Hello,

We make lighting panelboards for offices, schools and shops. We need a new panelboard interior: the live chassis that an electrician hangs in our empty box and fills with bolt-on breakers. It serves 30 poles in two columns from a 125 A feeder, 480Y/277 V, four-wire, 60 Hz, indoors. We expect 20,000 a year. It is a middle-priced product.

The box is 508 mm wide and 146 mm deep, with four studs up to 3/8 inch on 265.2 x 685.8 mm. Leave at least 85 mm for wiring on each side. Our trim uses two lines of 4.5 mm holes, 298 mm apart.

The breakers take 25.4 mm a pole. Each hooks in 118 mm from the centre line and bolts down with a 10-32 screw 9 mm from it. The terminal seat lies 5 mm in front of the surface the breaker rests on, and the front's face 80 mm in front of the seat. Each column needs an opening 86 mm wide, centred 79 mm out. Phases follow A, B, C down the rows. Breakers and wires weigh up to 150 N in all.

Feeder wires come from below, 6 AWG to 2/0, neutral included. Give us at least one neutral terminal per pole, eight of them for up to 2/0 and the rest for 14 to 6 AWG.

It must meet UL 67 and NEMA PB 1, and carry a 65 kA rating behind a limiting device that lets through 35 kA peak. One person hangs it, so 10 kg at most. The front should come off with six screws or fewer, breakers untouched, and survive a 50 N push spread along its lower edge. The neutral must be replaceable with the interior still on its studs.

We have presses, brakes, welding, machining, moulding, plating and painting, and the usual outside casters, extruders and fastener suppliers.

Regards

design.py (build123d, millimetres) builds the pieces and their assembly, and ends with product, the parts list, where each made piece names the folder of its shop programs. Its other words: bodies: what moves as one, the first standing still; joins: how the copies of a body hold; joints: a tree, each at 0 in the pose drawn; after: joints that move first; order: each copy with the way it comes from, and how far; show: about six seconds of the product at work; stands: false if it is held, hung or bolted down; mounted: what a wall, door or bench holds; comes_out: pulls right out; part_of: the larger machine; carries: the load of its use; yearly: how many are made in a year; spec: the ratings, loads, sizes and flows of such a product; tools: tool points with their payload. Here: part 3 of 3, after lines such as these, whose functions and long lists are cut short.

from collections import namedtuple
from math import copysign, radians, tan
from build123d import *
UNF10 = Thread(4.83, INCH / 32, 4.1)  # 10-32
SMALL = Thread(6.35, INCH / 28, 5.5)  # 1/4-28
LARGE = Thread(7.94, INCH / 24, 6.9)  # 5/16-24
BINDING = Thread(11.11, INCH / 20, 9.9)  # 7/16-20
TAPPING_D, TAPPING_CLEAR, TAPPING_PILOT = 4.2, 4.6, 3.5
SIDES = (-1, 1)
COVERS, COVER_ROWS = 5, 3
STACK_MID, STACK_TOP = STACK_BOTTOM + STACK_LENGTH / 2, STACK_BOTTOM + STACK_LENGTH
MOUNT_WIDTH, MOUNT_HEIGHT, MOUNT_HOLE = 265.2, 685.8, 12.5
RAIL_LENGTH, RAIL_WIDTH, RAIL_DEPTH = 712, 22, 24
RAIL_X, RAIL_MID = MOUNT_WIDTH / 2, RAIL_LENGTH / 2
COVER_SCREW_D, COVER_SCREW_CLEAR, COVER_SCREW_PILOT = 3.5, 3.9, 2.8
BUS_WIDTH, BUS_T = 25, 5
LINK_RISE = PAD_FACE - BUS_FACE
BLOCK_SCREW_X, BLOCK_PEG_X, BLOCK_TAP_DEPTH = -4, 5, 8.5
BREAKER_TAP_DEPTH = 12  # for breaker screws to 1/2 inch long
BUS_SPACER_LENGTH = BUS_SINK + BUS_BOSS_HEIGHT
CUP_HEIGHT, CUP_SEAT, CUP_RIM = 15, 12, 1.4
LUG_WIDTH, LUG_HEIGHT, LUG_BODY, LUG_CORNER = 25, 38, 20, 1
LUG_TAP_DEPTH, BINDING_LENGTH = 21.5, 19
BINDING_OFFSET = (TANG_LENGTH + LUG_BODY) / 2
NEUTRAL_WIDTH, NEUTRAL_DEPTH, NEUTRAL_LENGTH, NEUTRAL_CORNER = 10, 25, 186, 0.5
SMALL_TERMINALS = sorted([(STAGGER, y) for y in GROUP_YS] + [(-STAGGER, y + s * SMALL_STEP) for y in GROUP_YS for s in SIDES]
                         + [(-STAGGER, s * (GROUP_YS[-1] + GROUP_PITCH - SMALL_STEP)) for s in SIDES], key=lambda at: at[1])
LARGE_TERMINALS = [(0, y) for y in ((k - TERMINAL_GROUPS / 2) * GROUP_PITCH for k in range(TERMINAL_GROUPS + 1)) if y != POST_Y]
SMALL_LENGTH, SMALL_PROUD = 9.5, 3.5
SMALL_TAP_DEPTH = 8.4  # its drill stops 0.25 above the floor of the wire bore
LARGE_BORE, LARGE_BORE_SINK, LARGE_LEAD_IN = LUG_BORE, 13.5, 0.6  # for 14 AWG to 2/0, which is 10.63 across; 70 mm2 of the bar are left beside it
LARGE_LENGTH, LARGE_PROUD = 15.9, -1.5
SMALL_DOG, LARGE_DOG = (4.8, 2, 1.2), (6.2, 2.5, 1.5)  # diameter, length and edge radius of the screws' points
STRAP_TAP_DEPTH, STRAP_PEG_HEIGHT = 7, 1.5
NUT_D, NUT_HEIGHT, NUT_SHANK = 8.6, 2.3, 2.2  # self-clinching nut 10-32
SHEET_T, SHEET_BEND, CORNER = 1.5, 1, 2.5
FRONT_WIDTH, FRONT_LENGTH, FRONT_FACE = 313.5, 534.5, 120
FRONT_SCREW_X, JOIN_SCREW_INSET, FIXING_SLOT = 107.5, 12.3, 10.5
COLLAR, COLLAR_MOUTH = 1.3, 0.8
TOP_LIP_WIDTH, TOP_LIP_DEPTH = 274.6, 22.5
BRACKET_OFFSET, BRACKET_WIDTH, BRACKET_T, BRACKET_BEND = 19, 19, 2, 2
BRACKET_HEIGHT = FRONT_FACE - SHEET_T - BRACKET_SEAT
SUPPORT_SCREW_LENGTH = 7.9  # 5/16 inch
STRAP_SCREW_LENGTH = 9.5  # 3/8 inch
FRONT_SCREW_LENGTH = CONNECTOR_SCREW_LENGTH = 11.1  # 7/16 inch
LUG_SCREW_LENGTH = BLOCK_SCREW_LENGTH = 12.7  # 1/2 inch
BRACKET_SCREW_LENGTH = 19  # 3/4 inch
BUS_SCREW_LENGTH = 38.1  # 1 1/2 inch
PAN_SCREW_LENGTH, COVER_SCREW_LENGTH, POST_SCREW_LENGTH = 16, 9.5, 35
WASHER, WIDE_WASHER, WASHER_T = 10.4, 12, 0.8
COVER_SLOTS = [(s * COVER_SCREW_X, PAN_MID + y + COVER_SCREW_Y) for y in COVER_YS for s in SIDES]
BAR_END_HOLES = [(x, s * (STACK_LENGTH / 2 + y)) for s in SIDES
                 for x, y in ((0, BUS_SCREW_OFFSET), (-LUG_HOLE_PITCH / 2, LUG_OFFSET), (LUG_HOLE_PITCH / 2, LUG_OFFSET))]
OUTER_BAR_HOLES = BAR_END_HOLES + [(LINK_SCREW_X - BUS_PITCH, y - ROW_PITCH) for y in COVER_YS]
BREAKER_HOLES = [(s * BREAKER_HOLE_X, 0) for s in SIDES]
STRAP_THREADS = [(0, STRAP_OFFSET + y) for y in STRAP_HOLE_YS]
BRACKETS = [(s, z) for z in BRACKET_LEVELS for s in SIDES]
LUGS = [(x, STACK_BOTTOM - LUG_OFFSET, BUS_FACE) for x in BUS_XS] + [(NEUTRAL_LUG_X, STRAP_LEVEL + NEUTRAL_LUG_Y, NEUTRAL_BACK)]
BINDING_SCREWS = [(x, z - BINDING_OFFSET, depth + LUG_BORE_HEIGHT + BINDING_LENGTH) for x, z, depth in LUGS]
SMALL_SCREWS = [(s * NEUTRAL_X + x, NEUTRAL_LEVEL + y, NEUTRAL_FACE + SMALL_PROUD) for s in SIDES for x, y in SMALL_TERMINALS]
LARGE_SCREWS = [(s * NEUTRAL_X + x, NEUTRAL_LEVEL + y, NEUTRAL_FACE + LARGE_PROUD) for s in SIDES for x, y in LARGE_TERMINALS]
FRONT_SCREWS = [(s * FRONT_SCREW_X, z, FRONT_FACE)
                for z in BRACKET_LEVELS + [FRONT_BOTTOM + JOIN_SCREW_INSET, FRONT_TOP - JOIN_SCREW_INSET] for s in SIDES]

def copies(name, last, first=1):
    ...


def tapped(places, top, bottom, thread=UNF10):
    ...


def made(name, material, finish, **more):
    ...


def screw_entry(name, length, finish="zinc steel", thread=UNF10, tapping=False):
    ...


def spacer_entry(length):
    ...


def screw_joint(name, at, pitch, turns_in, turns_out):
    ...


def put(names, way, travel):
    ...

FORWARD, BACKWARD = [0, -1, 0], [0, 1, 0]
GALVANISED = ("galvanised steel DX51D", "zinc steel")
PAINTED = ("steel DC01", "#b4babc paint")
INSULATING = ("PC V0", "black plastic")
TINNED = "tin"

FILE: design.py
COPPER = ("copper ETP", TINNED)  # half hard
YELLOW_ZINC = "brass"
LUG_JOINTS = ["lug A", "lug B", "lug C", "lug N"]
SMALL_JOINTS = [f"small terminal {k}" for k in range(1, len(SMALL_SCREWS) + 1)]
LARGE_JOINTS = [f"large terminal {k}" for k in range(1, len(LARGE_SCREWS) + 1)]
FIXING_JOINTS = [f"fixing screw {k}" for k in range(1, len(BRACKETS) + 1)]
LUG_TURNS_IN, LUG_TURNS_OUT = 4, 15
SMALL_TURNS_IN, SMALL_TURNS_OUT = 3.75, 7  # closes to 0.7; 14 AWG is 1.63 across
LARGE_TURNS_IN, LARGE_TURNS_OUT = 1.5, 16.5  # closes to 0.5
OPEN_TURNS, FIXING_TURNS, FRONT_LIFT = 4.75, 14, 400

# Supply: 480Y/277 V, 125 A, from a feeder that is protected upstream. The interior has no wires of its own.
#   A: Lug-1, Outer bus bar-1, Outer connector-1 to 5      B: Lug-2, Centre bus bar-1, Centre connector-1 to 5
#   C: Lug-3, Outer bus bar-2, Outer connector-6 to 10     N: Neutral bar-1 and 2, Neutral strap-1, Lug-4
#   Earth: front, front screws, brackets, bracket spacers and screws, rails, studs of the box
product = {
    "name": "Panelboard interior, 30 circuits, 125 A main lugs",
    "yearly": 20000,
    "pieces": {
        **made("Left rail", *GALVANISED),
        **made("Right rail", *GALVANISED),
        **made("Bracket", *GALVANISED, threads=tapped([(FRONT_SCREW_X - RAIL_X, 0)], BRACKET_HEIGHT, BRACKET_HEIGHT - BRACKET_T - COLLAR)),
        **made("Mains base", *INSULATING),
        **made("End cap", *INSULATING),
        **made("Phase cover", *INSULATING),
        **made("Back insulator", *INSULATING),
        **made("End barrier", *INSULATING),
        **made("Outer bus bar", *COPPER, threads=tapped(OUTER_BAR_HOLES, 0, -BUS_T)),
        **made("Centre bus bar", *COPPER, threads=tapped(BAR_END_HOLES, 0, -BUS_T)),
        **made("Bus wrap", "polyester film", "white plastic", flexible=True),  # the film is sprung open to go round the bar
        **made("Outer connector", *COPPER, threads=tapped(BREAKER_HOLES, LINK_RISE, LINK_RISE - BUS_T)),
        **made("Centre connector", *COPPER,
               threads=tapped(BREAKER_HOLES, LINK_RISE, LINK_RISE - BREAKER_TAP_DEPTH) + tapped([(BLOCK_SCREW_X, 0)], 0, BLOCK_TAP_DEPTH)),
        **made("Lug", "aluminium 6061-T6", TINNED, threads=tapped([(0, -BINDING_OFFSET)], LUG_HEIGHT, LUG_HEIGHT - LUG_TAP_DEPTH, BINDING)),
        **made("Left neutral support", *INSULATING),
        **made("Right neutral support", *INSULATING),
        **made("Neutral bar", "aluminium 6061-T6", TINNED,
               threads=tapped(SMALL_TERMINALS, NEUTRAL_DEPTH, NEUTRAL_DEPTH - SMALL_TAP_DEPTH, SMALL)
               + tapped(LARGE_TERMINALS, NEUTRAL_DEPTH, NEUTRAL_DEPTH - LARGE_BORE_SINK, LARGE)  # they run out in the wire bores
               + tapped(STRAP_THREADS, 0, STRAP_TAP_DEPTH)),
        **made("Neutral strap", "aluminium 6101-T6", TINNED),
        **made("Dead front", *PAINTED),
        **made("Lug cover", *PAINTED, threads=tapped([(s * FRONT_SCREW_X, JOIN_SCREW_INSET) for s in SIDES], -SHEET_T, -2 * SHEET_T - COLLAR)),
        **made("End piece", *PAINTED, threads=tapped([(s * FRONT_SCREW_X, -JOIN_SCREW_INSET) for s in SIDES], -SHEET_T, -2 * SHEET_T - COLLAR)),
        "Front screw": screw_entry("truss head screw 10-32 x 7/16, serrated under the head, slot and square drive", FRONT_SCREW_LENGTH),
        "Bracket screw": screw_entry("pan head tapping screw 10-32 x 3/4", BRACKET_SCREW_LENGTH, YELLOW_ZINC, tapping=True),
        "Bracket spacer": spacer_entry(CUP_SEAT),
        "Bus spacer": spacer_entry(BUS_SPACER_LENGTH),
        "Support screw": screw_entry("truss head tapping screw 10-32 x 5/16", SUPPORT_SCREW_LENGTH, tapping=True),
        "Bus screw": screw_entry("pan head sems screw 10-32 x 1 1/2 with conical washer", BUS_SCREW_LENGTH - WASHER_T, "blackened steel"),
        "Connector screw": screw_entry("pan head sems screw 10-32 x 7/16 with conical washer", CONNECTOR_SCREW_LENGTH - WASHER_T, YELLOW_ZINC),
        "Block screw": screw_entry("pan head sems screw 10-32 x 1/2 with conical washer", BLOCK_SCREW_LENGTH - WASHER_T, YELLOW_ZINC),
        "Lug screw": screw_entry("pan head sems screw 10-32 x 1/2 with conical washer", LUG_SCREW_LENGTH - WASHER_T, YELLOW_ZINC),
        "Strap screw": screw_entry("button head sems screw 10-32 x 3/8 with conical washer", STRAP_SCREW_LENGTH - WASHER_T, YELLOW_ZINC),
        "Clinch nut": {"bought": "self-clinching nut 10-32", "material": "steel", "finish": "zinc steel", "threads": tapped([(0, 0)], NUT_HEIGHT, -NUT_SHANK)},
        "Insulator screw": {"bought": f"TAPPING {TAPPING_D}x{PAN_SCREW_LENGTH}"},
        "Cover screw": {"bought": f"TAPPING {COVER_SCREW_D}x{COVER_SCREW_LENGTH}"},
        "Post screw": {"bought": f"TAPPING {TAPPING_D}x{POST_SCREW_LENGTH}", "material": "steel", "finish": YELLOW_ZINC},
        "Binding screw": screw_entry("socket set screw 7/16-20 x 3/4", BINDING_LENGTH, thread=BINDING),
        "Small terminal screw": screw_entry("set screw 1/4-28 x 3/8 with rounded dog point, slot and square drive", SMALL_LENGTH - SMALL_DOG[1], thread=SMALL),
        "Large terminal screw": screw_entry("slotted set screw 5/16-24 x 5/8 with rounded dog point", LARGE_LENGTH - LARGE_DOG[1], thread=LARGE),
    },
    "bodies": {
        "chassis": [],
        "front": ["Dead front-1", "Lug cover-1", "End piece-1", *copies("Front screw", 8, 5)],
        **{name: [f"Front screw-{k}"] for k, name in enumerate(FIXING_JOINTS, 1)},
        **{name: [f"Binding screw-{k}"] for k, name in enumerate(LUG_JOINTS, 1)},
        **{name: [f"Small terminal screw-{k}"] for k, name in enumerate(SMALL_JOINTS, 1)},
        **{name: [f"Large terminal screw-{k}"] for k, name in enumerate(LARGE_JOINTS, 1)},
    },
    "joins": [[cover, rail, "snap"] for cover in copies("Phase cover", COVERS) for rail in ("Left rail-1", "Right rail-1")]
    + [[nut, "Neutral strap-1", "press"] for nut in copies("Clinch nut", 4)],  # clinched: the strap flows into a groove of each nut
    "joints": [
        # The front has no guide: it is lifted off by hand once its four fixing screws are out
        {"name": "front", "type": "slide", "on": "chassis", "moves": "front", "at": [0, -FRONT_FACE, STACK_MID], "axis": FORWARD,
         "range": [0, FRONT_LIFT], "comes_out": True, "after": {name: 360 * FIXING_TURNS for name in FIXING_JOINTS}},
        *[screw_joint(name, at, UNF10.pitch, 0, FIXING_TURNS) for name, at in zip(FIXING_JOINTS, FRONT_SCREWS)],
        *[screw_joint(name, at, BINDING.pitch, LUG_TURNS_IN, LUG_TURNS_OUT) for name, at in zip(LUG_JOINTS, BINDING_SCREWS)],
        *[screw_joint(name, at, SMALL.pitch, SMALL_TURNS_IN, SMALL_TURNS_OUT) for name, at in zip(SMALL_JOINTS, SMALL_SCREWS)],
        *[screw_joint(name, at, LARGE.pitch, LARGE_TURNS_IN, LARGE_TURNS_OUT) for name, at in zip(LARGE_JOINTS, LARGE_SCREWS)],
    ],
    "order": [
        {"group": "neutral", "steps": [
            {"put": ["Neutral strap-1"]},
            put(copies("Clinch nut", 4), BACKWARD, 30),
            put(copies("Neutral bar", 2), FORWARD, 30),
            put(copies("Strap screw", 4), BACKWARD, 30),
            put(["Lug-4"], FORWARD, 40),
            put(copies("Lug screw", 8, 7), FORWARD, 50),
            put(["Left neutral support-1", "Right neutral support-1"], BACKWARD, 90),
            put(copies("Post screw", 2), FORWARD, 70),
            put(["Binding screw-4", *copies("Small terminal screw", len(SMALL_SCREWS)), *copies("Large terminal screw", len(LARGE_SCREWS))], FORWARD, 60)]},
        # While their screws are tightened, the connectors stand with their breaker holes on the pins of a fixture.
        *[{"group": name, "steps": [
            {"put": [f"Outer bus bar-{k + 1}"]},
            put(copies("Outer connector", (k + 1) * COVERS, k * COVERS + 1), FORWARD, 30),
            put(copies("Connector screw", (k + 1) * COVERS, k * COVERS + 1), FORWARD, 30)]} for k, name in enumerate(("phase A", "phase C"))],
        {"group": "phase B", "steps": [
            {"put": ["Centre bus bar-1"]},
            put(["Bus wrap-1"], FORWARD, 20),
            put(copies("Centre connector", COVERS), FORWARD, 30),
            put(copies("Block screw", COVERS), BACKWARD, 30)]},
        {"group": "front", "steps": [
            {"put": ["Dead front-1"]},
            put(["Lug cover-1", "End piece-1"], BACKWARD, 40),
            put(copies("Front screw", 8, 5), FORWARD, 40)]},
        {"put": ["Mains base-1"]},
        put(["Left rail-1", "Right rail-1"], BACKWARD, 40),
        put(["End cap-1"], FORWARD, 90),
        put(copies("Bracket spacer", 4), FORWARD, 90),
        put(copies("Bracket", 4), FORWARD, 90),
        put(copies("Bracket screw", 4), FORWARD, 110),
        put(["@phase A"], BACKWARD, 60),
        put(["@phase C"], BACKWARD, 60),
        put(["@phase B"], BACKWARD, 60),
        put(copies("Bus spacer", 6), FORWARD, 110),
        put(copies("Bus screw", 6), FORWARD, 110),
        *[put([cover], FORWARD, 120) for cover in copies("Phase cover", COVERS)],
        put(["Back insulator-1"], BACKWARD, 40),
        put(["End barrier-1"], BACKWARD, 40),
        put(copies("Insulator screw", 4) + copies("Cover screw", len(COVER_SLOTS)), BACKWARD, 40),
        put(copies("Lug", 3), FORWARD, 110),
        put(copies("Lug screw", 6), FORWARD, 110),
        put(copies("Binding screw", 3), FORWARD, 110),
        put(["@neutral"], FORWARD, 120),
        put(copies("Support screw", 4), FORWARD, 110),
        put(["@front"], FORWARD, 40),
        put(copies("Front screw", 4), FORWARD, 40),
    ],
    "show": [
        {"move": {name: 360 * FIXING_TURNS for name in FIXING_JOINTS}, "seconds": 1},
        {"move": {"front": FRONT_LIFT}, "seconds": 1.2},
        {"move": {name: 360 * OPEN_TURNS for name in LUG_JOINTS + SMALL_JOINTS + LARGE_JOINTS}, "seconds": 1},
        {"move": {name: 0 for name in LUG_JOINTS + SMALL_JOINTS + LARGE_JOINTS}, "seconds": 1},
        {"move": {"front": 0}, "seconds": 1.2},
        {"move": {name: 0 for name in FIXING_JOINTS}, "seconds": 0.8},
    ],
    "carries": [{"on": copies("Phase cover", COVERS), "newtons": 150}],  # thirty breaker poles with their wires
    "stands": False,
    "mounted": ["Left rail-1", "Right rail-1"],
    "part_of": "panelboard",
    "spec": {
        "size": [FRONT_WIDTH, FRONT_FACE + TOP_LIP_DEPTH, RAIL_LENGTH],
        "grams": 7800,
        "volts": 480, "amps": 125, "hz": 60, "cooling": "AN",
        "watts_lost": 8,  # an estimate, in bars, connectors and joints at 125 A
        # At 35 kA (4.5 kN/m) the back insulator sees 4 MPa in its ribbed floor and 10 in the fillets of its curbs, and yields at 60;
        # at 97.5 kA (35 kN/m) the floor sees 33 and only the skin of those fillets yields.
        "ka": 65,
        "mates": [["Left rail-1", f"holes {MOUNT_HEIGHT}"], ["Right rail-1", f"holes {MOUNT_HEIGHT}"],
                  ["Outer connector-1", "10-32"], ["Centre connector-1", "10-32"], ["Outer connector-6", "10-32"],  # one for the five of each phase
                  *[[lug, "wire 6 AWG to 2/0"] for lug in copies("Lug", len(LUGS))]],
        "swap": {"pull": FORWARD, "grip": "Dead front-1", "release": FIXING_JOINTS[0], "live": False, "tools": True},  # all four fixing screws release it
        "loads": [{"joint": name, "newton_metres": torque}
                  for names, torque in ((LUG_JOINTS, 13.5), (LARGE_JOINTS[:1], 5.1), (SMALL_JOINTS[:1], 2.8)) for name in names],
    },
}
